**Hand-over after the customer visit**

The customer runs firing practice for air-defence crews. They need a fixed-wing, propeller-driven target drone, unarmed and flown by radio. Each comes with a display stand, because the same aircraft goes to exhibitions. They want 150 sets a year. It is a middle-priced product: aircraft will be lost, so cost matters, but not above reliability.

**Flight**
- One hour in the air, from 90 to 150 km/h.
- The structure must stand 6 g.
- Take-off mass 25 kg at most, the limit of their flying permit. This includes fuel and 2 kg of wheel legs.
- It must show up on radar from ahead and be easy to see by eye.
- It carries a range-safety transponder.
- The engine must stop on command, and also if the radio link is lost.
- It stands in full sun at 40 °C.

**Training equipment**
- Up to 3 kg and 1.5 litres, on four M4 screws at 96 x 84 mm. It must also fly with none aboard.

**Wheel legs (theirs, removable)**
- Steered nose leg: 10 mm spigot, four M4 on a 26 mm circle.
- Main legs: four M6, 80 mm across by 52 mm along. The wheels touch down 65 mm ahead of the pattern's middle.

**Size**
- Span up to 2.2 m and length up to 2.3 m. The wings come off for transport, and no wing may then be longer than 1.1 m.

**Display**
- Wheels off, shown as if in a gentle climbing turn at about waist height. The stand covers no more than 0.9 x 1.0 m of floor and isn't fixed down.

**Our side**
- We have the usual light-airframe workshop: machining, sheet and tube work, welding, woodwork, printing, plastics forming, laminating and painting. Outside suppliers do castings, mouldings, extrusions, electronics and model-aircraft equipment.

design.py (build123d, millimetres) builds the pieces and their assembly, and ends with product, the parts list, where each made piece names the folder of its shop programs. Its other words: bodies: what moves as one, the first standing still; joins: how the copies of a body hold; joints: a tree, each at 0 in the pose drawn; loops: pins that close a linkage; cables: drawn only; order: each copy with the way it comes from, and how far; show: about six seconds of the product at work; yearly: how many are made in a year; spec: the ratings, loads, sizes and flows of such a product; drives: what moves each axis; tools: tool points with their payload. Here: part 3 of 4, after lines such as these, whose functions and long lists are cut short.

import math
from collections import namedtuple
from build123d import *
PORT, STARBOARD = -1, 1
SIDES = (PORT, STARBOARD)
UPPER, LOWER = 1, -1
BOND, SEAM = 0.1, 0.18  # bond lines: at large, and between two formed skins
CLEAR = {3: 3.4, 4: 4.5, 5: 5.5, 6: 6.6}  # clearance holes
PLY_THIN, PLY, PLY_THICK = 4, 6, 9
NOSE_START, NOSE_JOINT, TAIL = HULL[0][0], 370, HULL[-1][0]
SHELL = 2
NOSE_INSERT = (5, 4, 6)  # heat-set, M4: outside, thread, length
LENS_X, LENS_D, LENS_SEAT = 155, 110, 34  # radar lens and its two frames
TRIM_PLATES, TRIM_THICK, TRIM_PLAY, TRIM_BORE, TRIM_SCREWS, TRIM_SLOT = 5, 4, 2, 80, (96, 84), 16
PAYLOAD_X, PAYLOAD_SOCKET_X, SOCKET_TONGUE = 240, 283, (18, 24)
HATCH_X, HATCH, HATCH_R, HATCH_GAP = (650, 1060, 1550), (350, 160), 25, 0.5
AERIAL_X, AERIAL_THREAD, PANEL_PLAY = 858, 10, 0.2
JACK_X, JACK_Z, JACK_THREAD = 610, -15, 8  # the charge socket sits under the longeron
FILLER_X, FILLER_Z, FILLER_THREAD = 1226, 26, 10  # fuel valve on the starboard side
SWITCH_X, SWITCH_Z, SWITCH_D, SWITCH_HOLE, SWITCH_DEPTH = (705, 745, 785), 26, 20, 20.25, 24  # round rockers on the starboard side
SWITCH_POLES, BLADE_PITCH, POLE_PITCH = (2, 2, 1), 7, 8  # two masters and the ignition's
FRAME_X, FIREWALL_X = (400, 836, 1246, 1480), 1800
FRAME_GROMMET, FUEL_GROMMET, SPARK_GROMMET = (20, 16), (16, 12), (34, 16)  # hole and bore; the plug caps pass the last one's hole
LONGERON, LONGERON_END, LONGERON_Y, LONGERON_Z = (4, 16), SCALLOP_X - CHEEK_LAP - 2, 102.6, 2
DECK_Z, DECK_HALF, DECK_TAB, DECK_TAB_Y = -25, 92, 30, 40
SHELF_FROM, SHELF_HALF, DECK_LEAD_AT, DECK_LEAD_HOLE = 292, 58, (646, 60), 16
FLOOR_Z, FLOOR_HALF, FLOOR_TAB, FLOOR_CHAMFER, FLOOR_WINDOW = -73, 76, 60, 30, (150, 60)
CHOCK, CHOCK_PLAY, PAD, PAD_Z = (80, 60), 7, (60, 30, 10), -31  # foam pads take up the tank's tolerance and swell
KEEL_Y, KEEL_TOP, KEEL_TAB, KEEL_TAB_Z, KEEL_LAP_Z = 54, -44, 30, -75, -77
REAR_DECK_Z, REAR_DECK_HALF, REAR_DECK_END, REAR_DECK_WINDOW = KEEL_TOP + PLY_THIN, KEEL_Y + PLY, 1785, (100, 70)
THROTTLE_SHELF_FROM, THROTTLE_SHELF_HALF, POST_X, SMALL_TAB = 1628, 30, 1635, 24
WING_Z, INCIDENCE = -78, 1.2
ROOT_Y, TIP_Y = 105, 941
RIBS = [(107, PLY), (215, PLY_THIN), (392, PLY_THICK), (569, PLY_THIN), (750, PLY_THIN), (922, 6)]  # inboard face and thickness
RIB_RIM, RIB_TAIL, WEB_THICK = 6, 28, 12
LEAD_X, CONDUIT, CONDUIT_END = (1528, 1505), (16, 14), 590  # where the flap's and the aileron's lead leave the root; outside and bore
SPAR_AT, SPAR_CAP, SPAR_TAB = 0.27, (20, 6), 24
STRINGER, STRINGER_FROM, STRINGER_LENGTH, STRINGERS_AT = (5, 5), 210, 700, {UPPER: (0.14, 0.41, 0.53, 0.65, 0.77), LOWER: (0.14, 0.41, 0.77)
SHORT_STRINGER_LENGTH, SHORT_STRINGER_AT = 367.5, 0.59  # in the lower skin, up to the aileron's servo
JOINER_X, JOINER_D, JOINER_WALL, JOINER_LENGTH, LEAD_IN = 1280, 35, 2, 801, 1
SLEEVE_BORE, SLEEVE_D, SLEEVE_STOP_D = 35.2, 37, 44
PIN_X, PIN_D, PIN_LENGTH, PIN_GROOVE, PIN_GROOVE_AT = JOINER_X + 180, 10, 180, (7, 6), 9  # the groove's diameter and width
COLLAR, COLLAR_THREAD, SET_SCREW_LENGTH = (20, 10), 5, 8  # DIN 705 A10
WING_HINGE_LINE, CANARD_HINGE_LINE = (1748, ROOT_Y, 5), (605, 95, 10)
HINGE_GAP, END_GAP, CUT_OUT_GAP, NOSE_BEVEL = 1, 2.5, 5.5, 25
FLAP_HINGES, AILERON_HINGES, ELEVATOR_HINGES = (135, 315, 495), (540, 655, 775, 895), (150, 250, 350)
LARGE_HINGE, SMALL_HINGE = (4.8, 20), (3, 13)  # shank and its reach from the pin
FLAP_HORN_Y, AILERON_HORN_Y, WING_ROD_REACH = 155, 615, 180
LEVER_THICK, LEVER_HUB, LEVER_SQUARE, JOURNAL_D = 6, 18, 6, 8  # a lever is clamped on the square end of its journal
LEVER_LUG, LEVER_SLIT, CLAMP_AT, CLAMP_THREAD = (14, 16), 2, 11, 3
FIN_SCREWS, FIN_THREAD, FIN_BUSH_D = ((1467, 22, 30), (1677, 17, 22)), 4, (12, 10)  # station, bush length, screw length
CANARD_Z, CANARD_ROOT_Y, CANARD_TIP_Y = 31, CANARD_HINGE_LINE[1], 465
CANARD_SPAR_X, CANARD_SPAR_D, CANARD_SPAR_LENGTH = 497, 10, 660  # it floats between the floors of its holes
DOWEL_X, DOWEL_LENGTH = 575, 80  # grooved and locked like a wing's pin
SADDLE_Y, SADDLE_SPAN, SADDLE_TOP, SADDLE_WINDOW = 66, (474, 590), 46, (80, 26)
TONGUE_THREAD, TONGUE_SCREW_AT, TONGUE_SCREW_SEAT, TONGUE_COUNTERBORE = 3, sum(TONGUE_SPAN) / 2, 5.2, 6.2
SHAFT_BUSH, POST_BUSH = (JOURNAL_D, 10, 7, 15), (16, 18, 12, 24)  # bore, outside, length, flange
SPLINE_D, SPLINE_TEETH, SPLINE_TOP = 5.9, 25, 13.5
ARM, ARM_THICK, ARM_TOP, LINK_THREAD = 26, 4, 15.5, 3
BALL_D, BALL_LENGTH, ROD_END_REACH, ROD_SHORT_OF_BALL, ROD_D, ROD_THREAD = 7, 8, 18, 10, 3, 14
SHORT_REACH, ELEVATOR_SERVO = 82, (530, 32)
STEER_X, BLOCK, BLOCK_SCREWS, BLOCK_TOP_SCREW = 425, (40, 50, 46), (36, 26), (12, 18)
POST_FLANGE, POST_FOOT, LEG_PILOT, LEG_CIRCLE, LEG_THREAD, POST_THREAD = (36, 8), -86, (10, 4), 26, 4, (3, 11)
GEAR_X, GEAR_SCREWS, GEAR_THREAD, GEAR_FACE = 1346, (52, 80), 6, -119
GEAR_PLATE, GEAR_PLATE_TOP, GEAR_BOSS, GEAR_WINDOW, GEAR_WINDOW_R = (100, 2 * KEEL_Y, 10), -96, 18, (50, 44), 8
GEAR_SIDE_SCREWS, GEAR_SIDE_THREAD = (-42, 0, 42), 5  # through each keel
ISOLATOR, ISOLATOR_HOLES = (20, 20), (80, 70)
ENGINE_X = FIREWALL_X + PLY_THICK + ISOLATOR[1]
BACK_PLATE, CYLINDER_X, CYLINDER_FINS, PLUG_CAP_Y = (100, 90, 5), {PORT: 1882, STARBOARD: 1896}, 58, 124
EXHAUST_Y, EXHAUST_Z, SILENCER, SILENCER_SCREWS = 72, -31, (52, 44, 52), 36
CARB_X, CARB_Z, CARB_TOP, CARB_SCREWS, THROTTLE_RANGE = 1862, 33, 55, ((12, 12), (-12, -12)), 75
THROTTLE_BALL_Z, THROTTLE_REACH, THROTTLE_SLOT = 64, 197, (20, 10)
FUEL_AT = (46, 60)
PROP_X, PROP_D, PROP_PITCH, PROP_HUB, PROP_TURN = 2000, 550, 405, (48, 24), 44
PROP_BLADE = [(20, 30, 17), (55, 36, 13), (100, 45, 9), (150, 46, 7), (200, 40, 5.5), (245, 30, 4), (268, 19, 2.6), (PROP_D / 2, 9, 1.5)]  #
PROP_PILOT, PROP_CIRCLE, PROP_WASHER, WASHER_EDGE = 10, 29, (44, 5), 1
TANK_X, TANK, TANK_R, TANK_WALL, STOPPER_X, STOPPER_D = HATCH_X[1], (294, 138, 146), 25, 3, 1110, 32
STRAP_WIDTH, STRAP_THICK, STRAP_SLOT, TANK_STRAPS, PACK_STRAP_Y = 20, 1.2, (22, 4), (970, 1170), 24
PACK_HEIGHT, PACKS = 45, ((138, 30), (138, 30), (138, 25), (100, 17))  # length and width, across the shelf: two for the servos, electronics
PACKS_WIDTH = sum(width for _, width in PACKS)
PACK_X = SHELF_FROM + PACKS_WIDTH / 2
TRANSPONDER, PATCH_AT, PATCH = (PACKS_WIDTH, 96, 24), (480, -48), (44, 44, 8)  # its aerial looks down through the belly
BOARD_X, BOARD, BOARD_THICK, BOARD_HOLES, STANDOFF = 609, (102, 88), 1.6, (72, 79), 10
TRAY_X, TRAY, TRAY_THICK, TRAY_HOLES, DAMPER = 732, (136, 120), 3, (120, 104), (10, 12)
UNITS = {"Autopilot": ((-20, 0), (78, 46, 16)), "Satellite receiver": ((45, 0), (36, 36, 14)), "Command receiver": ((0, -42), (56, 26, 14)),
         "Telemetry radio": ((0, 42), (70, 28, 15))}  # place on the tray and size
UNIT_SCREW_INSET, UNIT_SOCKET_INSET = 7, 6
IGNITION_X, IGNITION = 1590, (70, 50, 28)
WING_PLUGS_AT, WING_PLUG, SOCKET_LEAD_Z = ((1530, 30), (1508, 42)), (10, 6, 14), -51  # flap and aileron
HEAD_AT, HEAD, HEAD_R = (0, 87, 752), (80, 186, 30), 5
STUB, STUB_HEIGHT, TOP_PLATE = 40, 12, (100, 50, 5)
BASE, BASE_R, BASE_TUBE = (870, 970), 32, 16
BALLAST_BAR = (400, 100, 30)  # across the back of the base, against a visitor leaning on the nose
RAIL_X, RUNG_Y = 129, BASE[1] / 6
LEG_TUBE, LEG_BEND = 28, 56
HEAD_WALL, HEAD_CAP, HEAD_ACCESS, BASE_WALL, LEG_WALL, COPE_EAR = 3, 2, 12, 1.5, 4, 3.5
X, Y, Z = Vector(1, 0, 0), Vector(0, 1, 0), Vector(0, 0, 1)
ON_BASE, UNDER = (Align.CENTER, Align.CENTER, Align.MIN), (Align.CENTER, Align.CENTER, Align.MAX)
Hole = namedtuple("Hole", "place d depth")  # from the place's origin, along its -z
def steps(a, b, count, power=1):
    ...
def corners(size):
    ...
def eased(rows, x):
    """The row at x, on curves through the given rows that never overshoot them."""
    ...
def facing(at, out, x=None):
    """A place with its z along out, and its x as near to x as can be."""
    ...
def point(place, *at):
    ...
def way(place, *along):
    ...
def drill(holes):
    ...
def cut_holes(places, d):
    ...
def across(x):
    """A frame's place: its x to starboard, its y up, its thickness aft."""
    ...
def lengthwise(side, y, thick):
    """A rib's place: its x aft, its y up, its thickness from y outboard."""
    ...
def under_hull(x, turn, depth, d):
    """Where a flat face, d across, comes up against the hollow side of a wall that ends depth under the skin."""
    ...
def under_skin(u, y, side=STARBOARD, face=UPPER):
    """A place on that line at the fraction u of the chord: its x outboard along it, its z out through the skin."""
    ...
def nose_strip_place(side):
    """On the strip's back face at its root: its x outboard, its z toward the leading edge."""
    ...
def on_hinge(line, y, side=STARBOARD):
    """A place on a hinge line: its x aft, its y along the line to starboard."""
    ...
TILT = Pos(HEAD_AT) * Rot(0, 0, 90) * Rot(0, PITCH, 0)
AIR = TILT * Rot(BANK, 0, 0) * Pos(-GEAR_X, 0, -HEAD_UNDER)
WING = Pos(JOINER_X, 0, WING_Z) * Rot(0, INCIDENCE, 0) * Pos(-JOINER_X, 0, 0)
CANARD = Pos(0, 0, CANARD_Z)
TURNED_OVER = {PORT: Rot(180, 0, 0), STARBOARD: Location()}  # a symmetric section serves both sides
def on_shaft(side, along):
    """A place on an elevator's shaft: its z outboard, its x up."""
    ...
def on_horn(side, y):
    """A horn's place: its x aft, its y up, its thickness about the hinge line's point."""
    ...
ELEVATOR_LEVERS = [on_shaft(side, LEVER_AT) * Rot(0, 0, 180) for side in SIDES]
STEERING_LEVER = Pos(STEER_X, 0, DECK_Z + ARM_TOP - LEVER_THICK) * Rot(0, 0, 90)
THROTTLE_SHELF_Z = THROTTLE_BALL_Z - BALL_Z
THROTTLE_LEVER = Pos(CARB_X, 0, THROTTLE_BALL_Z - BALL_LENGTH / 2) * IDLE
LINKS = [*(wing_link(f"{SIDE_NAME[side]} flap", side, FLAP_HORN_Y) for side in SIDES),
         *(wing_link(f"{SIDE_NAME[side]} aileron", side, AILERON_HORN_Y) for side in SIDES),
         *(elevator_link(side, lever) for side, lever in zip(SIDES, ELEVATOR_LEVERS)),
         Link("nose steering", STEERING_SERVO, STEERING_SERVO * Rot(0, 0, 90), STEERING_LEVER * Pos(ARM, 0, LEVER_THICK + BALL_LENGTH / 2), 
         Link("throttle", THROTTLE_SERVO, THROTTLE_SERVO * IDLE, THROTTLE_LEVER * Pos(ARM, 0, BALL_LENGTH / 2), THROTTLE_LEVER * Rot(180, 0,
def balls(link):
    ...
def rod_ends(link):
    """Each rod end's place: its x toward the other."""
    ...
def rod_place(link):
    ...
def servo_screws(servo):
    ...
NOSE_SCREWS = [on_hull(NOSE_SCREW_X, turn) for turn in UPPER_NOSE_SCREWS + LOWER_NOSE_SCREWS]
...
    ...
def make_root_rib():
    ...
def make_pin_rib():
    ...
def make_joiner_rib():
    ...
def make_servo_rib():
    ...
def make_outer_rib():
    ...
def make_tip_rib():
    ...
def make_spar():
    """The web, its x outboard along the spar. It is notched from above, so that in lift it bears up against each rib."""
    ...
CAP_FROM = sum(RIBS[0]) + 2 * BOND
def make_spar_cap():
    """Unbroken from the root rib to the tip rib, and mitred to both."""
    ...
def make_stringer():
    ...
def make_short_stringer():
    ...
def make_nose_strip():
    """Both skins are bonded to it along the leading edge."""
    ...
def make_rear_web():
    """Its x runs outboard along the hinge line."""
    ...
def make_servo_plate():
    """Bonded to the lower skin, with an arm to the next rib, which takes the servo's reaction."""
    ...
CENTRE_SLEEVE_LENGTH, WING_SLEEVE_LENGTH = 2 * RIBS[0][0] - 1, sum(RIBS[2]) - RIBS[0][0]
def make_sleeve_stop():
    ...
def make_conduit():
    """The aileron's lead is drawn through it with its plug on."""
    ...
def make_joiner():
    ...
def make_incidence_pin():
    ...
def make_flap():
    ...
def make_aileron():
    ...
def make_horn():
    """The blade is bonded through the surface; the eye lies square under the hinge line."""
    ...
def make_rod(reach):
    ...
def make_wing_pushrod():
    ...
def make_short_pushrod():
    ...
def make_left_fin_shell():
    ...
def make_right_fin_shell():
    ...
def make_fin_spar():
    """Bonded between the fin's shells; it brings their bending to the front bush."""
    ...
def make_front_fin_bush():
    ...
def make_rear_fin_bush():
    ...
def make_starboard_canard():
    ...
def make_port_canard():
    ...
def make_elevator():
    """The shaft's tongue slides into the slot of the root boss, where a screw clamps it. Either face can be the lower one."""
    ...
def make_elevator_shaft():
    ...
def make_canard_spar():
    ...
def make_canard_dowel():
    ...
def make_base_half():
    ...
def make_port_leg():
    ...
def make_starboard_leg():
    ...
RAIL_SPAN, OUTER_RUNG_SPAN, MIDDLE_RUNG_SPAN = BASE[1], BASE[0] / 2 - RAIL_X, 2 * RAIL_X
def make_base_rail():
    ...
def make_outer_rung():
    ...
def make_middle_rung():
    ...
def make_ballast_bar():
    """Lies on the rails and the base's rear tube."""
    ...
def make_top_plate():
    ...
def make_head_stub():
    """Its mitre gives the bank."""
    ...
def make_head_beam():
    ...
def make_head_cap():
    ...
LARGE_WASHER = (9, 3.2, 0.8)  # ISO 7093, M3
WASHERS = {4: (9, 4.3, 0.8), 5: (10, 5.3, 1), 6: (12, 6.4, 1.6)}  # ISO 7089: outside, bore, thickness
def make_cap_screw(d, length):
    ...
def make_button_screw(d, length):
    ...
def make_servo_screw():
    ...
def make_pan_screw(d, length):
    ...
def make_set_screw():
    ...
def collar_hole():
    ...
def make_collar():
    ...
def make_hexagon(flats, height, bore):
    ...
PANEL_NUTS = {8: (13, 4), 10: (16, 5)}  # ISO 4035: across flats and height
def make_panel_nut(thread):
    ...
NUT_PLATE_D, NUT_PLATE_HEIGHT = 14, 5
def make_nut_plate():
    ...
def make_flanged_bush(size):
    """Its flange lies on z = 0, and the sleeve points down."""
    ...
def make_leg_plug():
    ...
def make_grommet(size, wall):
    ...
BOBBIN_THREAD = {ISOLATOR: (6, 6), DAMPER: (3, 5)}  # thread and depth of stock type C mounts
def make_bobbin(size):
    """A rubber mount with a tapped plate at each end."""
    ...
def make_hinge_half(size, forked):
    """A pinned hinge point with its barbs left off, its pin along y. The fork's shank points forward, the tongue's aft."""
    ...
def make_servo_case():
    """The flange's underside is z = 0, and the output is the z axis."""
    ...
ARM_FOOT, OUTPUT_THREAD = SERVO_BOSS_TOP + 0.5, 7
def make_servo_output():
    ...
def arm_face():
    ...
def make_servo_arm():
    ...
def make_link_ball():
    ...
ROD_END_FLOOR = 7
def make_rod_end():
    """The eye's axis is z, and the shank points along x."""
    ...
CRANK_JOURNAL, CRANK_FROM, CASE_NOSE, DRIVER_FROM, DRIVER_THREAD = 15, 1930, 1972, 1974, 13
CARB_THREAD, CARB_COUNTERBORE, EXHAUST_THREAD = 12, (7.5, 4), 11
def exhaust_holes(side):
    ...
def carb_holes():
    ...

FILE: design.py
def make_engine():
    """Back plate, crankcase and two finned cylinders with their plug caps."""
    with BuildPart() as engine:
        with BuildSketch(Plane.YZ.offset(ENGINE_X)):
            RectangleRounded(*BACK_PLATE[:2], 10)
            cut_holes(corners(ISOLATOR_HOLES), CLEAR[6])
        extrude(amount=BACK_PLATE[2])
        with BuildSketch():
            Polygon((ENGINE_X, 0), (CRANK_FROM, 0), (CRANK_FROM, CRANK_JOURNAL / 2 + 0.03), (CASE_NOSE, CRANK_JOURNAL / 2 + 0.03), (CASE_NOSE, 18), (CRANK_FROM + 6, 21),
                    (CRANK_FROM - 4, 31), (ENGINE_X, 31), align=None)
        revolve(axis=Axis.X)
        with Locations((CARB_X, 0, CARB_Z)):
            Box(36, 36, 20, align=UNDER)
        for side, x in CYLINDER_X.items():
            bore = Plane(facing((x, 0, 0), Y * side))
            with BuildSketch(bore):
                Circle(21)
            extrude(amount=PLUG_CAP_Y - 14)
            with BuildSketch(*(bore.offset(y) for y in range(50, 108, 7))):
                RectangleRounded(CYLINDER_FINS, CYLINDER_FINS, 12)
            extrude(amount=2)
            with BuildSketch(bore):
                Circle(8)
            extrude(amount=PLUG_CAP_Y + 8)
            with Locations((x, side * PLUG_CAP_Y, 0)):
                Cylinder(6, 22, align=ON_BASE)
            with Locations((x, side * EXHAUST_Y, EXHAUST_Z)):
                Box(SILENCER_SCREWS + 12, 20, 20, align=ON_BASE)
            drill([*exhaust_holes(side), Hole(facing((x, side * EXHAUST_Y, EXHAUST_Z), -Z), 14, 10)])
        drill([*carb_holes(), Hole(Pos(CARB_X, 0, CARB_Z), 14, 10)])
    return engine.part


def make_crankshaft():
    """Its z runs aft from the propeller's middle."""
    seat, driver = -PROP_HUB[1] / 2, DRIVER_FROM - PROP_X
    with BuildPart() as shaft:
        turned([(0, CRANK_FROM + BOND - PROP_X), (CRANK_JOURNAL / 2, CRANK_FROM + BOND - PROP_X), (CRANK_JOURNAL / 2, driver), (PROP_WASHER[0] / 2, driver),
                (PROP_WASHER[0] / 2, seat), (PROP_PILOT / 2, seat), (PROP_PILOT / 2, PROP_WASHER[1] - seat), (0, PROP_WASHER[1] - seat)])
        drill(Hole(Pos(*at, seat), 5, DRIVER_THREAD) for at in PROP_HOLES)
    return shaft.part


SPINDLE_D, SPINDLE_LENGTH = 5, 14


def make_carburettor():
    """It stands on the crankcase, with its bell mouth aft and its fuel nipple to starboard."""
    height = CARB_TOP - CARB_Z
    with BuildPart() as carb:
        with BuildSketch():
            RectangleRounded(36, 36, 4)
        extrude(amount=height)
        with BuildSketch(Plane.YZ):
            with Locations((0, height / 2)):
                Circle(9)
        extrude(amount=32)
        with Locations(facing((0, 0, height / 2), Y)):
            Cylinder(2, 26, align=ON_BASE)
        drill([Hole(facing((32, 0, height / 2), X), 14, 26), Hole(Pos(0, 0, height), SPINDLE_D + 0.06, SPINDLE_LENGTH),
               *(Hole(Pos(*at, height), d, depth) for at in CARB_SCREWS for d, depth in ((CLEAR[4], height), CARB_COUNTERBORE))])
    return carb.part


def make_throttle_lever():
    with BuildPart() as lever:
        extrude(Pos(0, 0, -ARM_THICK) * arm_face(), amount=ARM_THICK, dir=Z)
        Cylinder(SPINDLE_D / 2, THROTTLE_LEVER.position.Z - CARB_TOP + SPINDLE_LENGTH - BOND, align=UNDER)
    return lever.part


def make_silencer():
    """It hangs under z = 0, with its outlet down."""
    with BuildPart() as silencer:
        Box(*SILENCER, align=UNDER)
        fillet(silencer.edges().filter_by(Axis.X), 12)
        Cylinder(8, SILENCER[2] + 16, align=UNDER)
        drill([Hole(Location(), 14, SILENCER[2] + 16), *(Hole(Pos(end * SILENCER_SCREWS / 2, 0, 0), CLEAR[5], SILENCER[2]) for end in (-1, 1))])
    return silencer.part


def make_propeller():
    """Two blades along x. Turning right-handed about z, it blows the air along z, which is aft."""
    def section(radius, chord, thick):
        twist = min(math.degrees(math.atan(PROP_PITCH / (2 * math.pi * radius))), 38) if radius > PROP_HUB[0] / 2 else 15
        return Plane.YZ.offset(radius) * Rot(0, 0, -twist) * Face(Wire([Edge.make_ellipse(chord / 2, thick / 2)]))

    blade = Solid.make_loft([section(r, *eased(PROP_BLADE, r)).outer_wire() for r in steps(PROP_BLADE[0][0] - 4, PROP_D / 2, 14, 0.85)])
    with BuildPart() as propeller:
        Cylinder(PROP_HUB[0] / 2, PROP_HUB[1], rotation=(0, 0, 90))
        with PolarLocations(0, 2):
            add(blade)
        drill(Hole(facing((0, 0, end * PROP_HUB[1]), Z * end), PROP_HUB[0] - 2, PROP_HUB[1] / 2) for end in (-1, 1))  # both seats are faced
        drill([Hole(Pos(0, 0, PROP_HUB[1]), PROP_PILOT + 0.1, 2 * PROP_HUB[1]), *(Hole(Pos(*at, PROP_HUB[1]), CLEAR[5], 2 * PROP_HUB[1]) for at in PROP_HOLES)])
    return propeller.part


def make_box(size, edge=2):
    with BuildPart() as box:
        Box(*size, align=ON_BASE)
        fillet(box.edges().filter_by(Axis.X), edge)
    return box.part


UNIT_THREAD, UNIT_SOCKET = 7, (5, 12, 6)


def unit_holes(name):
    return [Hole(facing((x - UNITS[name][0][0], 0, 0), -Z), 3, UNIT_THREAD) for x, _ in unit_screws(name)]


def make_unit(name):
    """A cased unit with two tapped holes under it and a socket at each end of its top."""
    size = UNITS[name][1]
    with BuildPart() as unit:
        Box(*size, align=ON_BASE)
        fillet(unit.edges().filter_by(Axis.Z), 3)
        with Locations(*((end * (size[0] / 2 - UNIT_SOCKET_INSET), 0, size[2]) for end in (-1, 1))):
            Box(*UNIT_SOCKET[:2], 2 * UNIT_SOCKET[2] - 6)
        drill(unit_holes(name))
    return unit.part


def make_strap(width, height, crown):
    """A hook-and-loop strap drawn tight round a section that stands on y = 0, with its upper corners rounded."""
    with BuildPart() as strap:
        with BuildSketch() as loop:
            Rectangle(width, height, align=(Align.CENTER, Align.MIN))
            fillet(loop.vertices().group_by(Axis.Y)[-1], crown)
            inside = loop.sketch
            offset(amount=STRAP_THICK)
            add(inside, mode=Mode.SUBTRACT)
        extrude(amount=STRAP_WIDTH / 2, both=True)
    return strap.part


def make_lens():
    with BuildPart() as lens:
        Sphere(LENS_D / 2)
    return lens.part


STOPPER_HEADER, STOPPER_TUBE_Z, STOPPER_TUBES, STOPPER_TUBE, STOPPER_SQUEEZE = (16, 26, 11), 7, (-8, 0, 8), (4, 22), 1.6


def make_tank_stopper():
    """An expanding bung with vent, feed and filler tubes."""
    bung = (STOPPER_D + STOPPER_SQUEEZE) / 2
    with BuildPart() as stopper:
        turned([(0, -12), (bung - 2, -12), (bung, -10), (bung, 0), (20, 0), (20, 3), (0, 3)])
        Box(*STOPPER_HEADER, align=ON_BASE)
        with BuildSketch(Plane.YZ):
            with Locations(*((y, STOPPER_TUBE_Z) for y in STOPPER_TUBES)):
                Circle(STOPPER_TUBE[0] / 2)
        extrude(amount=STOPPER_TUBE[1])
    return stopper.part


FILLER_DEPTH = 28


def make_filler_valve():
    """The fuelling probe opens it from outside, and its spring shuts it."""
    body, nipple = FILLER_THREAD / 2, STOPPER_TUBE[0] / 2
    with BuildPart() as valve:
        turned([(0, -FILLER_DEPTH), (nipple, -FILLER_DEPTH), (nipple, -18), (body - 1, -18), (body - 1, -12), (body, -12), (body, 0), (8, 0), (8, 1.5), (7, 2.5), (3, 2.5), (3, -4), (0, -4)])
    return valve.part


def make_pad():
    with BuildPart() as pad:
        Box(*PAD, align=ON_BASE)
    return pad.part


def make_wing_socket():
    """Hangs through a deck from its flange on z = 0."""
    with BuildPart() as socket:
        Box(*WING_PLUG, align=UNDER)
        Box(WING_PLUG[0] + 6, WING_PLUG[1] + 4, 2, align=ON_BASE)
        with Locations((0, 0, 2)):
            Box(WING_PLUG[0] - 3, WING_PLUG[1] - 3, 8, align=UNDER, mode=Mode.SUBTRACT)
    return socket.part


def make_wing_plug():
    with BuildPart() as plug:
        Box(*WING_PLUG, align=ON_BASE)
        Box(WING_PLUG[0] - 3, WING_PLUG[1] - 3 + RUNNING_PLAY, 7.5, align=UNDER)
    return plug.part


def make_aerial_socket():
    with BuildPart() as socket:
        turned([(0, -12), (AERIAL_THREAD / 2, -12), (AERIAL_THREAD / 2, 0), (7, 0), (7, 2), (5.5, 2), (5.5, 9), (3, 9), (3, 3), (0, 3)])
    return socket.part


def make_jack():
    with BuildPart() as jack:
        turned([(0, -13), (3.25, -13), (3.25, -8), (4, -8), (4, 0), (7, 0), (7, 2), (3.4, 2), (3.4, -5), (0, -5)])
    return jack.part


def make_switch(poles):
    """A round rocker that snaps into its hole from outside, with two 4.8 blades behind it for each pole."""
    body, barb = SWITCH_D / 2, SWITCH_D / 2 + 0.7
    with BuildPart() as switch:
        turned([(0, -16), (body - 0.5, -16), (body, -15), (body, 0), (body + 1.5, 0), (body + 1.5, 1.5), (body - 2, 2), (body - 2, 3.5), (0, 4.5)])
        with BuildSketch(Plane.XZ):
            Polygon((-barb, -SHELL - BOND), (-body + 0.5, -9), (body - 0.5, -9), (barb, -SHELL - BOND), align=None)
        extrude(amount=2, both=True)
        with GridLocations(BLADE_PITCH, POLE_PITCH, 2, poles):
            Box(0.8, 4.8, SWITCH_DEPTH, align=UNDER)
    return switch.part


# ---------------------------------------------------------------- where the small parts sit, in the airframe's axes

DOWN = Rot(180, 0, 0)
SERVO_SCREWS = [screw for link in LINKS for screw in servo_screws(link.servo)]
LINK_BALLS = [ball for link in LINKS for ball in balls(link)]
ROD_ENDS = [end for link in LINKS for end in rod_ends(link)]
LEVERS = [*ELEVATOR_LEVERS, STEERING_LEVER]
CLAMP_SCREWS = [lever * CLAMP_SEAT for lever in LEVERS]
POST_WASHER = STEERING_LEVER * Pos(0, 0, LEVER_THICK)
WING_HINGES = [WING * on_hinge(WING_HINGE_LINE, y, side) for stations in (FLAP_HINGES, AILERON_HINGES) for side in SIDES for y in stations]
CANARD_HINGES = [CANARD * on_hinge(CANARD_HINGE_LINE, y, side) for side in SIDES for y in ELEVATOR_HINGES]
HATCH_FIXINGS = [Pos(x, 0, 0) * screw for x in HATCH_X for screw in HATCH_SCREWS]
NUT_PLATES = [Pos(x, 0, 0) * shift * under_hull(HATCH_X[0], turn, LEDGE_DEPTH + SHELL + BOND / 2, NUT_PLATE_D) for x in HATCH_X for shift, turn in HATCH_SPOTS]
NUT_SEATS = [under_hull(*spot, SHELL, PANEL_NUTS[thread][0]) * DOWN for spot, thread in zip(PANEL_SPOTS, (AERIAL_THREAD, FILLER_THREAD, JACK_THREAD))]
GEAR_MOUNT = Pos(GEAR_X, 0, GEAR_PLATE_TOP) * DOWN
STEERING_BLOCK = Pos(STEER_X, 0, BLOCK_TOP)
KEEL_SEATS = [facing((GEAR_X + x, side * (KEEL_Y + PLY), GEAR_SIDE_Z), Y * side) for side in SIDES for x in GEAR_SIDE_SCREWS]
BLOCK_SEATS = [*(facing((FRAME_X[0], *at), -X) for at in BLOCK_HOLES), *(Pos(STEER_X + x, y, DECK_Z) for x, y in BLOCK_TOP_HOLES)]

TRIM_NUTS = [facing((LENS_FRAME_X[1] - BOND / 2, *at), X) for at in corners(TRIM_SCREWS)]
TRIM_FIXINGS = [facing((TRIM_X + TRIM_PLATES * TRIM_THICK, *at), X) for at in corners(TRIM_SCREWS)]
TONGUE_SCREWS = [on_shaft(side, TONGUE_SCREW_AT) * facing((-TONGUE_SCREW_SEAT, 0, 0), -X) for side in SIDES]
STAND_SCREWS = [Pos(*at, GEAR_FACE - HEAD_WALL) * DOWN for at in GEAR_BOSSES]
ISOLATORS = [across(FIREWALL_X + PLY_THICK) * Pos(*at) for at in corners(ISOLATOR_HOLES)]
LEG_ENDS = [facing(line[end], line[end] - line[before]) for line in map(leg_line, SIDES) for end, before in ((0, 1), (-1, -2))]  # in the floor's axes
FIREWALL_WASHERS = [place * Pos(0, 0, -PLY_THICK) * DOWN for place in ISOLATORS]
FIREWALL_SCREWS = [place * Pos(0, 0, WASHERS[6][2]) for place in FIREWALL_WASHERS]
ENGINE_SCREWS = [place * Pos(0, 0, ISOLATOR[1] + BACK_PLATE[2]) for place in ISOLATORS]
CARB_FIXINGS = [Pos(CARB_X + x, y, CARB_TOP - CARB_COUNTERBORE[1]) for x, y in CARB_SCREWS]
SILENCER_FIXINGS = [hole.place * Pos(0, 0, SILENCER[2]) for side in SIDES for hole in exhaust_holes(side)]
PROP_SCREWS = [PROPELLER * Pos(*at, PROP_HUB[1] / 2 + PROP_WASHER[1]) for at in PROP_HOLES]
STANDOFFS = [Pos(BOARD_X + x, y, DECK_Z) for x, y in corners(BOARD_HOLES)]
DAMPERS = [Pos(TRAY_X + x, y, DECK_Z) for x, y in corners(TRAY_HOLES)]
DECK_SCREWS = [place * Pos(0, 0, -PLY) * DOWN for place in STANDOFFS + DAMPERS]
BOARD_SCREWS = [place * Pos(0, 0, STANDOFF + BOARD_THICK) for place in STANDOFFS]
TRAY_SCREWS = [place * Pos(0, 0, DAMPER[1] + TRAY_THICK) for place in DAMPERS]
UNIT_PLACES = {name: Pos(TRAY_X + x, y, TRAY_Z + TRAY_THICK) for name, ((x, y), _) in UNITS.items()}
UNIT_SCREWS = [Pos(TRAY_X + x, y, TRAY_Z) * DOWN for name in UNITS for x, y in unit_screws(name)]
PACK_PLACES = [Pos(SHELF_FROM + sum(w for _, w in PACKS[:k]) + width / 2, 0, DECK_Z) * Rot(0, 0, 90) for k, (_, width) in enumerate(PACKS)]
TRANSPONDER_Z = DECK_Z - PLY - TRANSPONDER[2]
WING_SOCKETS = [Pos(x, side * y, REAR_DECK_Z) for x, y in WING_PLUGS_AT for side in SIDES]
PAYLOAD_SOCKET = Pos(PAYLOAD_SOCKET_X, 0, DECK_Z) * Rot(0, 0, 90)
PADS = [facing((x - end * (PLY + BOND) / 2, 0, PAD_Z), -X * end, Y) for x, end in zip(CHOCK_X, (-1, 1))]
CAP_PLACES = [WING * under_skin(SPAR_AT, CAP_FROM, side, face) * Pos(0, 0, -SPAR_CAP[1] / 2) * TURNED_OVER[side * face] for side in SIDES for face in (UPPER, LOWER)]
STRINGERS = [WING * under_skin(u, STRINGER_FROM, side, face) for side in SIDES for face, fractions in STRINGERS_AT.items() for u in fractions]
SHORT_STRINGERS = [WING * under_skin(SHORT_STRINGER_AT, STRINGER_FROM, side, LOWER) for side in SIDES]
FIN_BUSHES = [[WING * facing((x, side * sum(RIBS[-1]), 0), Y * side) for side in SIDES] for x, _, _ in FIN_SCREWS]
FIN_FIXINGS = [[place * Pos(0, 0, length) for place in places] for places, (_, length, _) in zip(FIN_BUSHES, FIN_SCREWS)]
STOPPER = Pos(STOPPER_X, 0, TANK_TOP)
CLUNK, CLUNK_X = (12, 26), TANK_X + TANK[0] / 2 - 50
CLUNK_Z = FLOOR_Z + TANK_WALL + BOND + CLUNK[0] / 2
BASE_Z = BASE_TUBE / 2


def spanwise(x, y, z, side=STARBOARD):
    """A tube's place: its z outboard, its x down."""
    return facing((x, side * y, z), Y * side, -Z)


PINS = [*(spanwise(PIN_X, PIN_FROM, PIN_Z, side) for side in SIDES), *(spanwise(DOWEL_X, DOWEL_FROM, CANARD_Z, side) for side in SIDES)]
COLLARS = [pin * Pos(0, 0, PIN_GROOVE_AT) for pin in PINS]
SET_SCREWS = [collar * facing((-PIN_GROOVE[0] / 2 - SET_SCREW_LENGTH, 0, 0), -X) for collar in COLLARS]


def rib_places(k):
    return [AIR * WING * lengthwise(side, *RIBS[k]) for side in SIDES]


def web_place(at, outboard, side, thick):
    """A spanwise web's place, from a point of its front face."""
    place = facing(at, outboard.cross(Z), outboard)
    return place if side == STARBOARD else place * Pos(0, 0, -thick)


def spar_place(side):
    outboard = Vector(math.sin(SPAR_SWEEP), side * math.cos(SPAR_SWEEP))
    return web_place(X * spar_x(0) - outboard.cross(Z) * (side * PLY / 2), outboard, side, PLY)


def rear_web_place(side):
    hinge = on_hinge(WING_HINGE_LINE, ROOT_Y, side)
    return web_place(point(hinge, -HINGE_GAP - WEB_THICK, 0, 0), way(hinge, 0, side, 0), side, WEB_THICK)


def copies(piece, places):
    return [AIR * place * piece for place in places]


def pair(piece, places):
    return [place * piece for place in places]


if __name__ == "__main__":
    assembly = Compound(children=[
        *pair(make_base_half(), [Pos(0, 0, BASE_Z) * Rot(0, 0, turn) for turn in (0, 180)]),  # Base half
        *pair(make_base_rail(), [Pos(side * RAIL_X, 0, BASE_Z) * Rot(0, 0, 90) * Rot(90, 0, 0) for side in (1, -1)]),  # Base rail
        *pair(make_outer_rung(), [Pos(side * (RAIL_X + OUTER_RUNG_SPAN / 2), y, BASE_Z) * Rot(90, 0, 0) for side in (1, -1) for y in (-RUNG_Y, RUNG_Y)]),  # Outer rung
        *pair(make_middle_rung(), [Pos(0, y, BASE_Z) * Rot(90, 0, 0) for y in (-RUNG_Y, RUNG_Y)]),  # Middle rung
        Pos(0, (BASE[1] + BASE_TUBE - BALLAST_BAR[1]) / 2, BASE_TUBE) * make_ballast_bar(),  # Ballast bar-1
        Location() * make_port_leg(),  # Port leg-1
        Location() * make_starboard_leg(),  # Starboard leg-1
        *pair(make_leg_plug(), LEG_ENDS),  # Leg plug
        TILT * Pos(0, 0, -STUB_HEIGHT - TOP_PLATE[2]) * make_top_plate(),  # Top plate-1
        TILT * make_head_stub(),  # Head stub-1
        AIR * Pos(GEAR_X, 0, GEAR_FACE - HEAD[2] / 2) * make_head_beam(),  # Head beam-1
        *copies(make_head_cap(), [facing((GEAR_X, side * HEAD[1] / 2, GEAR_FACE - HEAD[2] / 2), Y * side) for side in SIDES]),  # Head cap
        *copies(make_cap_screw(6, 16), STAND_SCREWS),  # Stand screw

        AIR * make_upper_shell(),  # Upper shell-1
        AIR * make_lower_shell(),  # Lower shell-1
        AIR * make_port_cheek(),  # Port cheek-1
        AIR * make_starboard_cheek(),  # Starboard cheek-1
        AIR * across(FRAME_X[0]) * make_nose_frame(),  # Nose frame-1
        AIR * across(FRAME_X[1]) * make_tank_frame(),  # Tank frame-1
        AIR * across(FRAME_X[2]) * make_main_frame(),  # Main frame-1
        AIR * across(FRAME_X[3]) * make_rear_frame(),  # Rear frame-1
        AIR * across(FIREWALL_X) * make_firewall(),  # Firewall-1
        *copies(make_keel(), [lengthwise(side, KEEL_Y, PLY) for side in SIDES]),  # Keel
        *copies(make_longeron(), [Pos(FRAME_X[0] + PLY, side * (LONGERON_Y - LONGERON[0] / 2), LONGERON_Z) for side in SIDES]),  # Longeron
        AIR * Pos(0, 0, DECK_Z - PLY) * make_front_deck(),  # Front deck-1
        AIR * Pos(0, 0, FLOOR_Z - PLY) * make_tank_floor(),  # Tank floor-1
        *copies(make_tank_chock(), [across(x - PLY / 2) * Pos(0, FLOOR_Z) for x in CHOCK_X]),  # Tank chock
        *copies(make_pad(), PADS),  # Tank pad
        AIR * Pos(0, 0, KEEL_TOP) * make_rear_deck(),  # Rear deck-1
        AIR * across(POST_X) * make_shelf_post(),  # Shelf post-1
        AIR * Pos(0, 0, THROTTLE_SHELF_Z - PLY) * make_throttle_shelf(),  # Throttle shelf-1
        *copies(make_canard_saddle(), [lengthwise(side, SADDLE_Y, PLY) for side in SIDES]),  # Canard saddle
        *copies(make_shaft_bracket(), BRACKETS),  # Shaft bracket
        AIR * GEAR_MOUNT * make_gear_mount(),  # Gear mount-1
        *copies(make_tube(*WASHERS[GEAR_SIDE_THREAD]), KEEL_SEATS),  # Keel washer
        *copies(make_button_screw(GEAR_SIDE_THREAD, 16), [seat * Pos(0, 0, WASHERS[GEAR_SIDE_THREAD][2]) for seat in KEEL_SEATS]),  # Keel screw
        *copies(make_tube(*WASHERS[4]), BLOCK_SEATS),  # Frame washer
        *copies(make_button_screw(4, 16), [seat * Pos(0, 0, WASHERS[4][2]) for seat in BLOCK_SEATS]),  # Frame screw
        AIR * spanwise(JOINER_X, 0, WING_Z) * make_tube(SLEEVE_D, SLEEVE_BORE, CENTRE_SLEEVE_LENGTH, Align.CENTER),  # Centre sleeve-1
        *copies(make_grommet(FRAME_GROMMET, PLY), [across(x) * Pos(*at) for x in FRAME_X[1:3] for at in FRAME_GROMMETS]),  # Frame grommet
        AIR * across(FIREWALL_X) * Pos(*FUEL_AT) * make_grommet(FUEL_GROMMET, PLY_THICK),  # Firewall grommet-1
        AIR * across(FIREWALL_X) * make_grommet(SPARK_GROMMET, PLY_THICK),  # Split grommet-1
        *copies(make_hatch(), [Pos(x, 0, 0) for x in HATCH_X]),  # Hatch
        *copies(make_hatch_ledge(), [Pos(x, 0, 0) for x in HATCH_X]),  # Hatch ledge
        *copies(make_nut_plate(), NUT_PLATES + TRIM_NUTS),  # Nut plate
        *copies(make_button_screw(4, 10), HATCH_FIXINGS),  # Hatch screw
        AIR * AERIAL * make_aerial_socket(),  # Aerial socket-1
        AIR * FILLER * make_filler_valve(),  # Filler valve-1
        AIR * JACK * make_jack(),  # Charge socket-1
        *copies(make_switch(SWITCH_POLES[0]), SWITCHES[:2]),  # Master switch
        AIR * SWITCHES[2] * make_switch(SWITCH_POLES[2]),  # Ignition switch-1
        AIR * NUT_SEATS[0] * make_panel_nut(AERIAL_THREAD),  # Aerial nut-1
        AIR * NUT_SEATS[1] * make_panel_nut(FILLER_THREAD),  # Filler nut-1
        AIR * NUT_SEATS[2] * make_panel_nut(JACK_THREAD),  # Socket nut-1

        AIR * make_upper_nose_shell(),  # Upper nose shell-1
        AIR * make_lower_nose_shell(),  # Lower nose shell-1
        AIR * facing((NOSE_START - BOND, 0, 0), -X) * make_nose_tip(),  # Nose tip-1
        AIR * make_nose_spigot(),  # Nose spigot-1
        AIR * across(LENS_FRAME_X[0]) * make_front_lens_frame(),  # Front lens frame-1
        AIR * across(LENS_FRAME_X[1]) * make_rear_lens_frame(),  # Rear lens frame-1
        AIR * Pos(LENS_X, 0, 0) * make_lens(),  # Radar lens-1
        *copies(make_trim_plate(), [across(TRIM_X + k * TRIM_THICK) for k in range(TRIM_PLATES)]),  # Trim plate
        *copies(make_pan_screw(4, 35), TRIM_FIXINGS),  # Trim screw
        *copies(make_tube(*NOSE_INSERT, UNDER), [place * Pos(0, 0, -SHELL - 3 * BOND) for place in NOSE_SCREWS]),  # Nose insert
        *copies(make_button_screw(4, 8), NOSE_SCREWS),  # Nose screw

        AIR * WING * make_port_upper_skin(),  # Port upper skin-1
        AIR * WING * make_starboard_upper_skin(),  # Starboard upper skin-1
        AIR * WING * DOWN * make_port_lower_skin(),  # Port lower skin-1
        AIR * WING * DOWN * make_starboard_lower_skin(),  # Starboard lower skin-1
        *pair(make_root_rib(), rib_places(0)),  # Root rib
        *pair(make_pin_rib(), rib_places(1)),  # Pin rib
        *pair(make_joiner_rib(), rib_places(2)),  # Joiner rib
        *pair(make_servo_rib(), rib_places(3)),  # Servo rib
        *pair(make_outer_rib(), rib_places(4)),  # Outer rib
        *pair(make_tip_rib(), rib_places(5)),  # Tip rib
        *copies(make_spar(), [WING * spar_place(side) for side in SIDES]),  # Spar
        *copies(make_spar_cap(), CAP_PLACES),  # Spar cap
        *copies(make_stringer(), STRINGERS),  # Stringer
        *copies(make_short_stringer(), SHORT_STRINGERS),  # Short stringer
        *copies(make_nose_strip(), [WING * nose_strip_place(side) for side in SIDES]),  # Nose strip
        *copies(make_rear_web(), [WING * rear_web_place(side) for side in SIDES]),  # Rear web
        *copies(make_servo_plate(), [link.servo * (Pos(0, 0, -PLY) if side == STARBOARD else DOWN) for link, side in zip(LINKS, 2 * SIDES)]),  # Servo plate
        *copies(make_tube(SLEEVE_D, SLEEVE_BORE, WING_SLEEVE_LENGTH), [WING * spanwise(JOINER_X, RIBS[0][0], 0, side) for side in SIDES]),  # Wing sleeve
        *copies(make_sleeve_stop(), [WING * spanwise(JOINER_X, sum(RIBS[2]) + BOND, 0, side) for side in SIDES]),  # Sleeve stop
        *copies(make_conduit(), [WING * spanwise(LEAD_X[1], RIBS[0][0], 0, side) for side in SIDES]),  # Conduit
        *copies(make_incidence_pin(), PINS[:2]),  # Incidence pin
        AIR * WING * spanwise(JOINER_X, 0, 0) * make_joiner(),  # Joiner-1
        *copies(make_collar(), COLLARS),  # Collar
        *copies(make_set_screw(), SET_SCREWS),  # Set screw
        *copies(make_flap(), [WING * TURNED_OVER[side] for side in SIDES]),  # Flap
        *copies(make_aileron(), [WING * TURNED_OVER[side] for side in SIDES]),  # Aileron
        *copies(make_horn(), [on_horn(side, y) for y in (FLAP_HORN_Y, AILERON_HORN_Y) for side in SIDES]),  # Horn
        *copies(make_hinge_half(LARGE_HINGE, True), WING_HINGES),  # Wing hinge fork
        *copies(make_hinge_half(LARGE_HINGE, False), WING_HINGES),  # Wing hinge tongue
        *copies(make_left_fin_shell(), [WING * Pos(0, side * TIP_Y - SEAM / 2, 0) * Rot(90, 0, 0) for side in SIDES]),  # Left fin shell
        *copies(make_right_fin_shell(), [WING * Pos(0, side * TIP_Y + SEAM / 2, 0) * Rot(-90, 0, 0) for side in SIDES]),  # Right fin shell
        *copies(make_fin_spar(), [WING * Pos(0, side * TIP_Y, 0) * FIN_SPAR for side in SIDES]),  # Fin spar
        *copies(make_front_fin_bush(), FIN_BUSHES[0]),  # Front fin bush
        *copies(make_rear_fin_bush(), FIN_BUSHES[1]),  # Rear fin bush
        *copies(make_button_screw(FIN_THREAD, FIN_SCREWS[0][2]), FIN_FIXINGS[0]),  # Front fin screw
        *copies(make_button_screw(FIN_THREAD, FIN_SCREWS[1][2]), FIN_FIXINGS[1]),  # Rear fin screw

        AIR * CANARD * make_port_canard(),  # Port canard-1
        AIR * CANARD * make_starboard_canard(),  # Starboard canard-1
        AIR * spanwise(CANARD_SPAR_X, 0, CANARD_Z) * make_canard_spar(),  # Canard spar-1
        *copies(make_canard_dowel(), PINS[2:]),  # Canard dowel
        *copies(make_elevator(), [CANARD * TURNED_OVER[side] for side in SIDES]),  # Elevator
        *copies(make_hinge_half(SMALL_HINGE, True), CANARD_HINGES),  # Elevator hinge fork
        *copies(make_hinge_half(SMALL_HINGE, False), CANARD_HINGES),  # Elevator hinge tongue
        *copies(make_elevator_shaft(), [on_shaft(side, 0) for side in SIDES]),  # Elevator shaft
        *copies(make_button_screw(TONGUE_THREAD, 8), TONGUE_SCREWS),  # Elevator screw
        *copies(make_flanged_bush(SHAFT_BUSH), [place * DOWN for place in BRACKETS]),  # Shaft bush

        AIR * STEERING_BLOCK * make_steering_block(),  # Steering block-1
        *copies(make_flanged_bush(POST_BUSH), [STEERING_BLOCK, STEERING_BLOCK * Pos(0, 0, -BLOCK[2]) * DOWN]),  # Post bush
        AIR * Pos(STEER_X, 0, POST_FOOT) * make_steering_post(),  # Steering post-1
        AIR * STEERING_BLOCK * Pos(0, 0, 1 + BOND) * make_steering_spacer(),  # Steering spacer-1
        *copies(make_lever(), LEVERS),  # Lever
        *copies(make_cap_screw(CLAMP_THREAD, LEVER_LUG[0]), CLAMP_SCREWS),  # Clamp screw
        AIR * POST_WASHER * make_tube(*LARGE_WASHER),  # Post washer-1
        AIR * POST_WASHER * Pos(0, 0, LARGE_WASHER[2]) * make_button_screw(POST_THREAD[0], 8),  # Post screw-1

        *copies(make_servo_case(), [link.servo for link in LINKS]),  # Servo
        *copies(make_servo_output(), [link.arm for link in LINKS]),  # Servo output
        *copies(make_servo_arm(), [link.arm for link in LINKS]),  # Servo arm
        *copies(make_button_screw(3, 8), [link.arm * Pos(0, 0, ARM_TOP) for link in LINKS]),  # Arm screw
        *copies(make_servo_screw(), SERVO_SCREWS),  # Servo screw
        *copies(make_link_ball(), LINK_BALLS),  # Link ball
        *copies(make_cap_screw(3, 12), [ball * Pos(0, 0, BALL_LENGTH / 2) for ball in LINK_BALLS]),  # Link screw
        *copies(make_rod_end(), ROD_ENDS),  # Rod end
        *copies(make_hexagon(5.5, 2.4, 3), [end * facing((ROD_END_REACH, 0, 0), X) for end in ROD_ENDS]),  # Lock nut
        *copies(make_wing_pushrod(), [rod_place(link) for link in LINKS[:4]]),  # Wing pushrod
        *copies(make_short_pushrod(), [rod_place(link) for link in LINKS[4:7]]),  # Short pushrod
        AIR * rod_place(LINKS[7]) * make_rod(THROTTLE_REACH),  # Throttle rod-1

        *copies(make_bobbin(ISOLATOR), ISOLATORS),  # Engine isolator
        *copies(make_tube(*WASHERS[6]), FIREWALL_WASHERS),  # Firewall washer
        *copies(make_cap_screw(6, 16), FIREWALL_SCREWS),  # Firewall screw
        *copies(make_cap_screw(6, 10), ENGINE_SCREWS),  # Engine screw
        AIR * make_engine(),  # Engine-1
        AIR * PROPELLER * make_crankshaft(),  # Crankshaft-1
        AIR * Pos(CARB_X, 0, CARB_Z) * make_carburettor(),  # Carburettor-1
        AIR * THROTTLE_LEVER * make_throttle_lever(),  # Throttle lever-1
        *copies(make_cap_screw(4, 25), CARB_FIXINGS),  # Carburettor screw
        *copies(make_silencer(), [Pos(CYLINDER_X[side], side * EXHAUST_Y, EXHAUST_Z) for side in SIDES]),  # Silencer
        *copies(make_cap_screw(5, 60), SILENCER_FIXINGS),  # Silencer screw
        AIR * PROPELLER * make_propeller(),  # Propeller-1
        AIR * PROPELLER * Pos(0, 0, PROP_HUB[1] / 2) * make_propeller_washer(),  # Propeller washer-1
        *copies(make_cap_screw(5, 40), PROP_SCREWS),  # Propeller screw

        AIR * Pos(TANK_X, 0, FLOOR_Z + TANK[2] / 2) * make_tank(),  # Tank-1
        AIR * STOPPER * make_tank_stopper(),  # Tank stopper-1
        AIR * facing((CLUNK_X, 0, CLUNK_Z), X) * make_tube(CLUNK[0], 3, CLUNK[1]),  # Fuel filter-1
        *copies(make_strap(TANK[1], TANK[2] + PLY, TANK_R), [across(x) * Pos(0, FLOOR_Z - PLY) for x in TANK_STRAPS]),  # Tank strap
        *copies(make_box((*PACKS[0], PACK_HEIGHT)), PACK_PLACES[:2]),  # Servo pack
        AIR * PACK_PLACES[2] * make_box((*PACKS[2], PACK_HEIGHT)),  # Electronics pack-1
        AIR * PACK_PLACES[3] * make_box((*PACKS[3], PACK_HEIGHT)),  # Ignition pack-1
        AIR * Pos(PACK_X, 0, TRANSPONDER_Z) * make_box(TRANSPONDER),  # Transponder-1
        AIR * Pos(*PATCH_AT, DECK_Z - PLY - BOND / 2) * DOWN * make_box(PATCH),  # Transponder aerial-1
        *copies(make_strap(PACKS_WIDTH, DECK_Z + PACK_HEIGHT - TRANSPONDER_Z, 2), [Pos(PACK_X, side * PACK_STRAP_Y, TRANSPONDER_Z) * Rot(90, 0, 0) for side in SIDES]),  # Pack strap
        AIR * PAYLOAD_SOCKET * make_wing_socket(),  # Payload socket-1
        AIR * Pos(IGNITION_X, 0, REAR_DECK_Z) * make_box(IGNITION),  # Ignition box-1
        AIR * across(IGNITION_X) * Pos(0, KEEL_TOP) * make_strap(IGNITION[1], IGNITION[2] + PLY_THIN, 2),  # Ignition strap-1
        *copies(make_wing_socket(), WING_SOCKETS),  # Wing socket
        *copies(make_wing_plug(), [place * Pos(0, 0, 2) for place in WING_SOCKETS]),  # Wing plug
        AIR * Pos(BOARD_X, 0, BOARD_Z) * make_power_board(),  # Power board-1
        *copies(make_hexagon(5.5, STANDOFF, 3), STANDOFFS),  # Standoff
        *copies(make_bobbin(DAMPER), DAMPERS),  # Damper
        *copies(make_button_screw(3, 10), DECK_SCREWS),  # Deck screw
        *copies(make_button_screw(3, 6), BOARD_SCREWS),  # Board screw
        AIR * Pos(TRAY_X, 0, TRAY_Z) * make_tray(),  # Tray-1
        *copies(make_button_screw(3, 6), TRAY_SCREWS),  # Tray screw
        AIR * UNIT_PLACES["Autopilot"] * make_unit("Autopilot"),  # Autopilot-1
        AIR * UNIT_PLACES["Satellite receiver"] * make_unit("Satellite receiver"),  # Satellite receiver-1
        AIR * UNIT_PLACES["Command receiver"] * make_unit("Command receiver"),  # Command receiver-1
        AIR * UNIT_PLACES["Telemetry radio"] * make_unit("Telemetry radio"),  # Telemetry radio-1
        *copies(make_button_screw(3, 8), UNIT_SCREWS),  # Unit screw
    ])


# ---------------------------------------------------------------- the product

ORANGE, PITCHES = "#e8481c paint", {3: 0.5, 4: 0.7, 5: 0.8, 6: 1}
ABS, ASA, PLYWOOD, ALUMINIUM, STAINLESS, MILD_STEEL = "ABS", "ASA", "plywood", "aluminium 6061-T6", "stainless steel 304", "mild steel S235"


def rounded(vector, digits=3):
    return [round(v, digits) for v in vector]


def at(place):
    """A point of the airframe, over the floor."""
    return rounded(point(AIR, *(place.position if isinstance(place, Location) else place)))


def along(direction):
    return rounded(way(AIR, *(way(direction, 0, 0, 1) if isinstance(direction, Location) else direction)), 6)


def named(piece, *numbers):
    return [f"{piece}-{k}" for k in numbers]


def made(material, finish, *names):
    return {name: {"folder": name.lower().replace(" ", "_"), "material": material, "finish": finish} for name in names}


def bought(what, finish, material, grams, **more):
    return {"bought": what, "finish": finish, "material": material, "grams": grams, **more}


def tapped(holes):
    return [{"male": False, "d": h.d, "pitch": PITCHES[h.d], "from": rounded(h.place.position), "to": rounded(point(h.place, 0, 0, -h.depth))} for h in holes]


def bobbin_threads(size):
    return tapped(Hole(place, *BOBBIN_THREAD[size]) for place in (Pos(0, 0, size[1]), DOWN))


def panel_thread(d, pitch, length):
    return [{"male": True, "d": d, "pitch": pitch, "from": [0, 0, 0], "to": [0, 0, -length]}]


def rod_threads(reach):
    half = reach / 2 - ROD_SHORT_OF_BALL
    return [{"male": True, "d": ROD_D, "pitch": PITCHES[ROD_D], "from": [0, 0, end * half], "to": [0, 0, end * (half - ROD_THREAD)]} for end in (-1, 1)]


SERVO = "low-profile servo 6.6 V 2.4 N m 0.15 s, steel gears 300:1, two ball bearings, magnetic encoder, sealed"
ENGINE = "petrol motor, two-stroke flat twin 60 cc 4.5 kW, ball bearings, Hall sensor"
CARB = "pumping carburettor with throttle return spring"
BALL_LINK = "ball link M3"
PACK_FITTINGS = "protection, balancer, thermistor and a fused charge lead"
SOCKET = "keyed locking socket, 3 ways, 5 A"
PIECES = {
    **made(ABS, ORANGE, "Upper shell", "Lower shell", "Upper nose shell", "Lower nose shell", "Hatch", "Port upper skin", "Starboard upper skin", "Port lower skin",
           "Starboard lower skin", "Left fin shell", "Right fin shell"),
    **made(ABS, "#e8481c plastic", "Hatch ledge"),
    **made(ASA, ORANGE, "Port canard", "Starboard canard", "Elevator", "Flap", "Aileron", "Port cheek", "Starboard cheek"),
    **made(MILD_STEEL, "zinc steel", "Trim plate"),
    **made("PETG", "#e8481c plastic", "Nose spigot", "Fin spar"),

    **made(PLYWOOD, "plywood", "Nose frame", "Tank frame", "Main frame", "Rear frame", "Firewall", "Keel", "Front deck", "Tank floor", "Rear deck", "Shelf post",
           "Throttle shelf", "Canard saddle", "Shaft bracket", "Front lens frame", "Rear lens frame", "Root rib", "Pin rib", "Joiner rib", "Servo rib", "Outer rib",
           "Spar", "Rear web", "Servo plate", "Tray", "Tank chock", "Sleeve stop"),
    **made("spruce", "spruce", "Longeron", "Spar cap", "Stringer", "Short stringer", "Nose strip"),
    **made("PVC", "grey plastic", "Conduit"),
    **made(ALUMINIUM, ORANGE, "Nose tip", "Tip rib"),
    **made(ALUMINIUM, "aluminium", "Gear mount", "Steering block", "Steering spacer", "Lever", "Joiner", "Front fin bush", "Rear fin bush",
           "Propeller washer", "Horn"),
    **made("aluminium 7075-T6", "aluminium", "Elevator shaft", "Canard spar", "Incidence pin", "Canard dowel"),
    **made("stainless steel 303", ORANGE, "Steering post"),
    **made(STAINLESS, "polished stainless steel", "Base half", "Base rail", "Outer rung", "Middle rung", "Port leg", "Starboard leg", "Top plate", "Head stub",
           "Head beam", "Head cap", "Ballast bar"),
    "Wing pushrod": {"folder": "wing_pushrod", "material": STAINLESS, "finish": "stainless steel", "threads": rod_threads(WING_ROD_REACH)},
    "Short pushrod": {"folder": "short_pushrod", "material": STAINLESS, "finish": "stainless steel", "threads": rod_threads(SHORT_REACH)},
    **made("HDPE", "white plastic", "Tank"),
    **made("FR4", "green", "Power board"),

    "Servo": bought(SERVO, "black plastic", "PA6-GF30", 46),
    "Servo output": bought(SERVO, "steel", "steel C45", 2, threads=tapped([Hole(Pos(0, 0, SPLINE_TOP), 3, OUTPUT_THREAD)])),
    "Servo arm": bought("servo arm, 25 teeth, 26 mm", "black", ALUMINIUM, 3, threads=tapped([Hole(Pos(ARM, 0, ARM_TOP), 3, ARM_THICK)])),
    "Rod end": bought(BALL_LINK, "black plastic", "PA6-GF30", 1, threads=tapped([Hole(facing((ROD_END_REACH, 0, 0), X), 3, ROD_END_REACH - ROD_END_FLOOR)])),
    "Link ball": bought(BALL_LINK, "brass", "brass C360", 1),
    "Throttle rod": bought("glass-filled nylon threaded rod M3", "black plastic", "PA6-GF30", 1.5, threads=rod_threads(THROTTLE_REACH)),
    **{f"{name} hinge {half}": bought(f"pinned hinge point {size[0]} mm", "#e8481c plastic", "PA6", grams)
       for name, size, grams in (("Wing", LARGE_HINGE, 0.4), ("Elevator", SMALL_HINGE, 0.1)) for half in ("fork", "tongue")},
    "Shaft bush": bought("sintered flanged bush 8 x 10 x 7", "bronze", "sintered bronze", 2),
    "Post bush": bought("polymer flanged bush 16 x 18 x 12", "dark grey plastic", "acetal (POM)", 1.2),
    "Post washer": bought("large washer ISO 7093 M3", "stainless steel", STAINLESS, 0.4),
    "Collar": bought("shaft collar DIN 705 A10", "zinc steel", "free-cutting steel 11SMnPb30", 17, threads=tapped([collar_hole()])),
    **{name: bought(f"phenolic wing-tube sleeve for a {JOINER_D} mm tube, {length} long", "brown plastic", "phenolic laminate", round(length / 7))
       for name, length in (("Centre sleeve", CENTRE_SLEEVE_LENGTH), ("Wing sleeve", WING_SLEEVE_LENGTH))},
    "Engine": bought(ENGINE, "aluminium", "aluminium A380", 1400, threads=tapped([*carb_holes(), *exhaust_holes(PORT), *exhaust_holes(STARBOARD)])),
    "Crankshaft": bought(ENGINE, "steel", "alloy steel 42CrMo4", 220, threads=tapped(Hole(Pos(*p, -PROP_HUB[1] / 2), 5, DRIVER_THREAD) for p in PROP_HOLES)),
    "Carburettor": bought(CARB, "dark grey paint", "aluminium A380", 85),
    "Throttle lever": bought(CARB, "black", ALUMINIUM, 5, threads=tapped([Hole(Pos(ARM, 0, 0), 3, ARM_THICK)])),
    "Silencer": bought("silencer for a 30 cc cylinder", "dark grey paint", ALUMINIUM, 95),
    "Propeller": bought(f"beech pusher propeller {PROP_D} x {PROP_PITCH}", "#a8642c paint", "beech", 120),
    "Engine isolator": bought("petrol-proof rubber mount 20 x 20, 40 Shore A, M6 both ends", "black rubber", "rubber NBR", 20, threads=bobbin_threads(ISOLATOR)),
    "Damper": bought("rubber mount 10 x 12, M3 both ends", "black rubber", "rubber NR", 2, threads=bobbin_threads(DAMPER)),
    "Standoff": bought("hexagon spacer M3 x 10", "brass", "brass C360", 1.6, threads=tapped([Hole(Pos(0, 0, STANDOFF), 3, STANDOFF)])),
    "Nut plate": bought("adhesive-bonded self-locking nut plate M4", "stainless steel", STAINLESS, 1.5, threads=tapped([Hole(Location(), 4, NUT_PLATE_HEIGHT)])),
    "Leg plug": bought(f"rubber end plug for {LEG_TUBE} x {LEG_WALL} tube", "grey rubber", "rubber NBR", 3.7),
    "Frame grommet": bought("grommet 16 x 20 for a 6 mm wall", "black rubber", "rubber NBR", 1.5),
    "Firewall grommet": bought("grommet 12 x 16 for a 9 mm wall", "black rubber", "rubber NBR", 1.4),
    "Split grommet": bought("split grommet 16 x 34 for a 9 mm wall", "black rubber", "rubber NBR", 10),
    "Tank stopper": bought("petrol tank stopper 32 mm with feed, filler and vent tubes", "black rubber", "rubber FKM", 30),
    "Filler valve": bought("self-sealing bulkhead fuel valve for petrol, M10", "aluminium", ALUMINIUM, 6, threads=panel_thread(FILLER_THREAD, 1, 12)),
    "Tank pad": bought("self-adhesive closed-cell nitrile foam pad 60 x 30 x 10", "black rubber", "foam", 2),
    "Fuel filter": bought("weighted pick-up with sintered filter", "brass", "sintered bronze", 18),  # it hangs on its hose, and follows the fuel
    **{name: bought(f"hook-and-loop strap {STRAP_WIDTH} mm, {length} long", "black fabric", "fabric", length / 60)
       for name, length in (("Tank strap", 650), ("Pack strap", 450), ("Ignition strap", 250))},
    "Servo pack": bought(f"LiFePO4 battery pack 6.6 V 6 Ah 30 A with {PACK_FITTINGS}", "blue plastic", "PVC", 380),
    "Electronics pack": bought(f"lithium battery pack 11.1 V 5 Ah with 5 A fuse, {PACK_FITTINGS}", "dark grey plastic", "PVC", 360),
    "Ignition pack": bought(f"LiFePO4 battery pack 6.6 V 2.2 Ah with {PACK_FITTINGS}", "blue plastic", "PVC", 140),
    "Ignition box": bought("twin spark ignition module 6.6 V 6 W with isolated speed output", "aluminium", ALUMINIUM, 170),
    "Transponder": bought("range-safety transponder 11.1 V 8 W", "dark grey paint", ALUMINIUM, 450),
    "Transponder aerial": bought("patch aerial 50 ohm with coaxial lead", "white plastic", ABS, 30),
    "Radar lens": bought("Luneburg lens reflector 110 mm", "white plastic", "PS", 420),
    **{name: bought(what, "dark grey plastic", ABS, grams, threads=tapped(unit_holes(name))) for name, what, grams in (
        ("Autopilot", "autopilot 11.1 V 3 W with inertial, static and airspeed sensors", 75), ("Satellite receiver", "satellite receiver 5 V 0.3 W with patch aerial", 25),
        ("Command receiver", "command receiver 5 V 0.5 W", 25), ("Telemetry radio", "telemetry radio 5 V 2 W with built-in aerial", 40))},
    "Wing socket": bought(SOCKET, "black plastic", "PA6", 2),
    "Payload socket": bought(SOCKET, "black plastic", "PA6", 2),
    "Wing plug": bought("keyed locking plug, 3 ways, 5 A", "green plastic", "PA6", 2),
    "Aerial socket": bought("TNC bulkhead socket 50 ohm", "black", "brass C360", 12, threads=panel_thread(AERIAL_THREAD, 0.75, 10)),
    "Charge socket": bought("M8 panel socket, 8 ways, 1.5 A", "black", "brass C360", 6, threads=panel_thread(JACK_THREAD, 1, 8)),
    "Master switch": bought("round snap-in rocker switch 20 mm, two poles, 14 V 20 A", "black plastic", "PA6", 7),
    "Ignition switch": bought("round snap-in rocker switch 20 mm, one pole, 14 V 10 A", "black plastic", "PA6", 6),
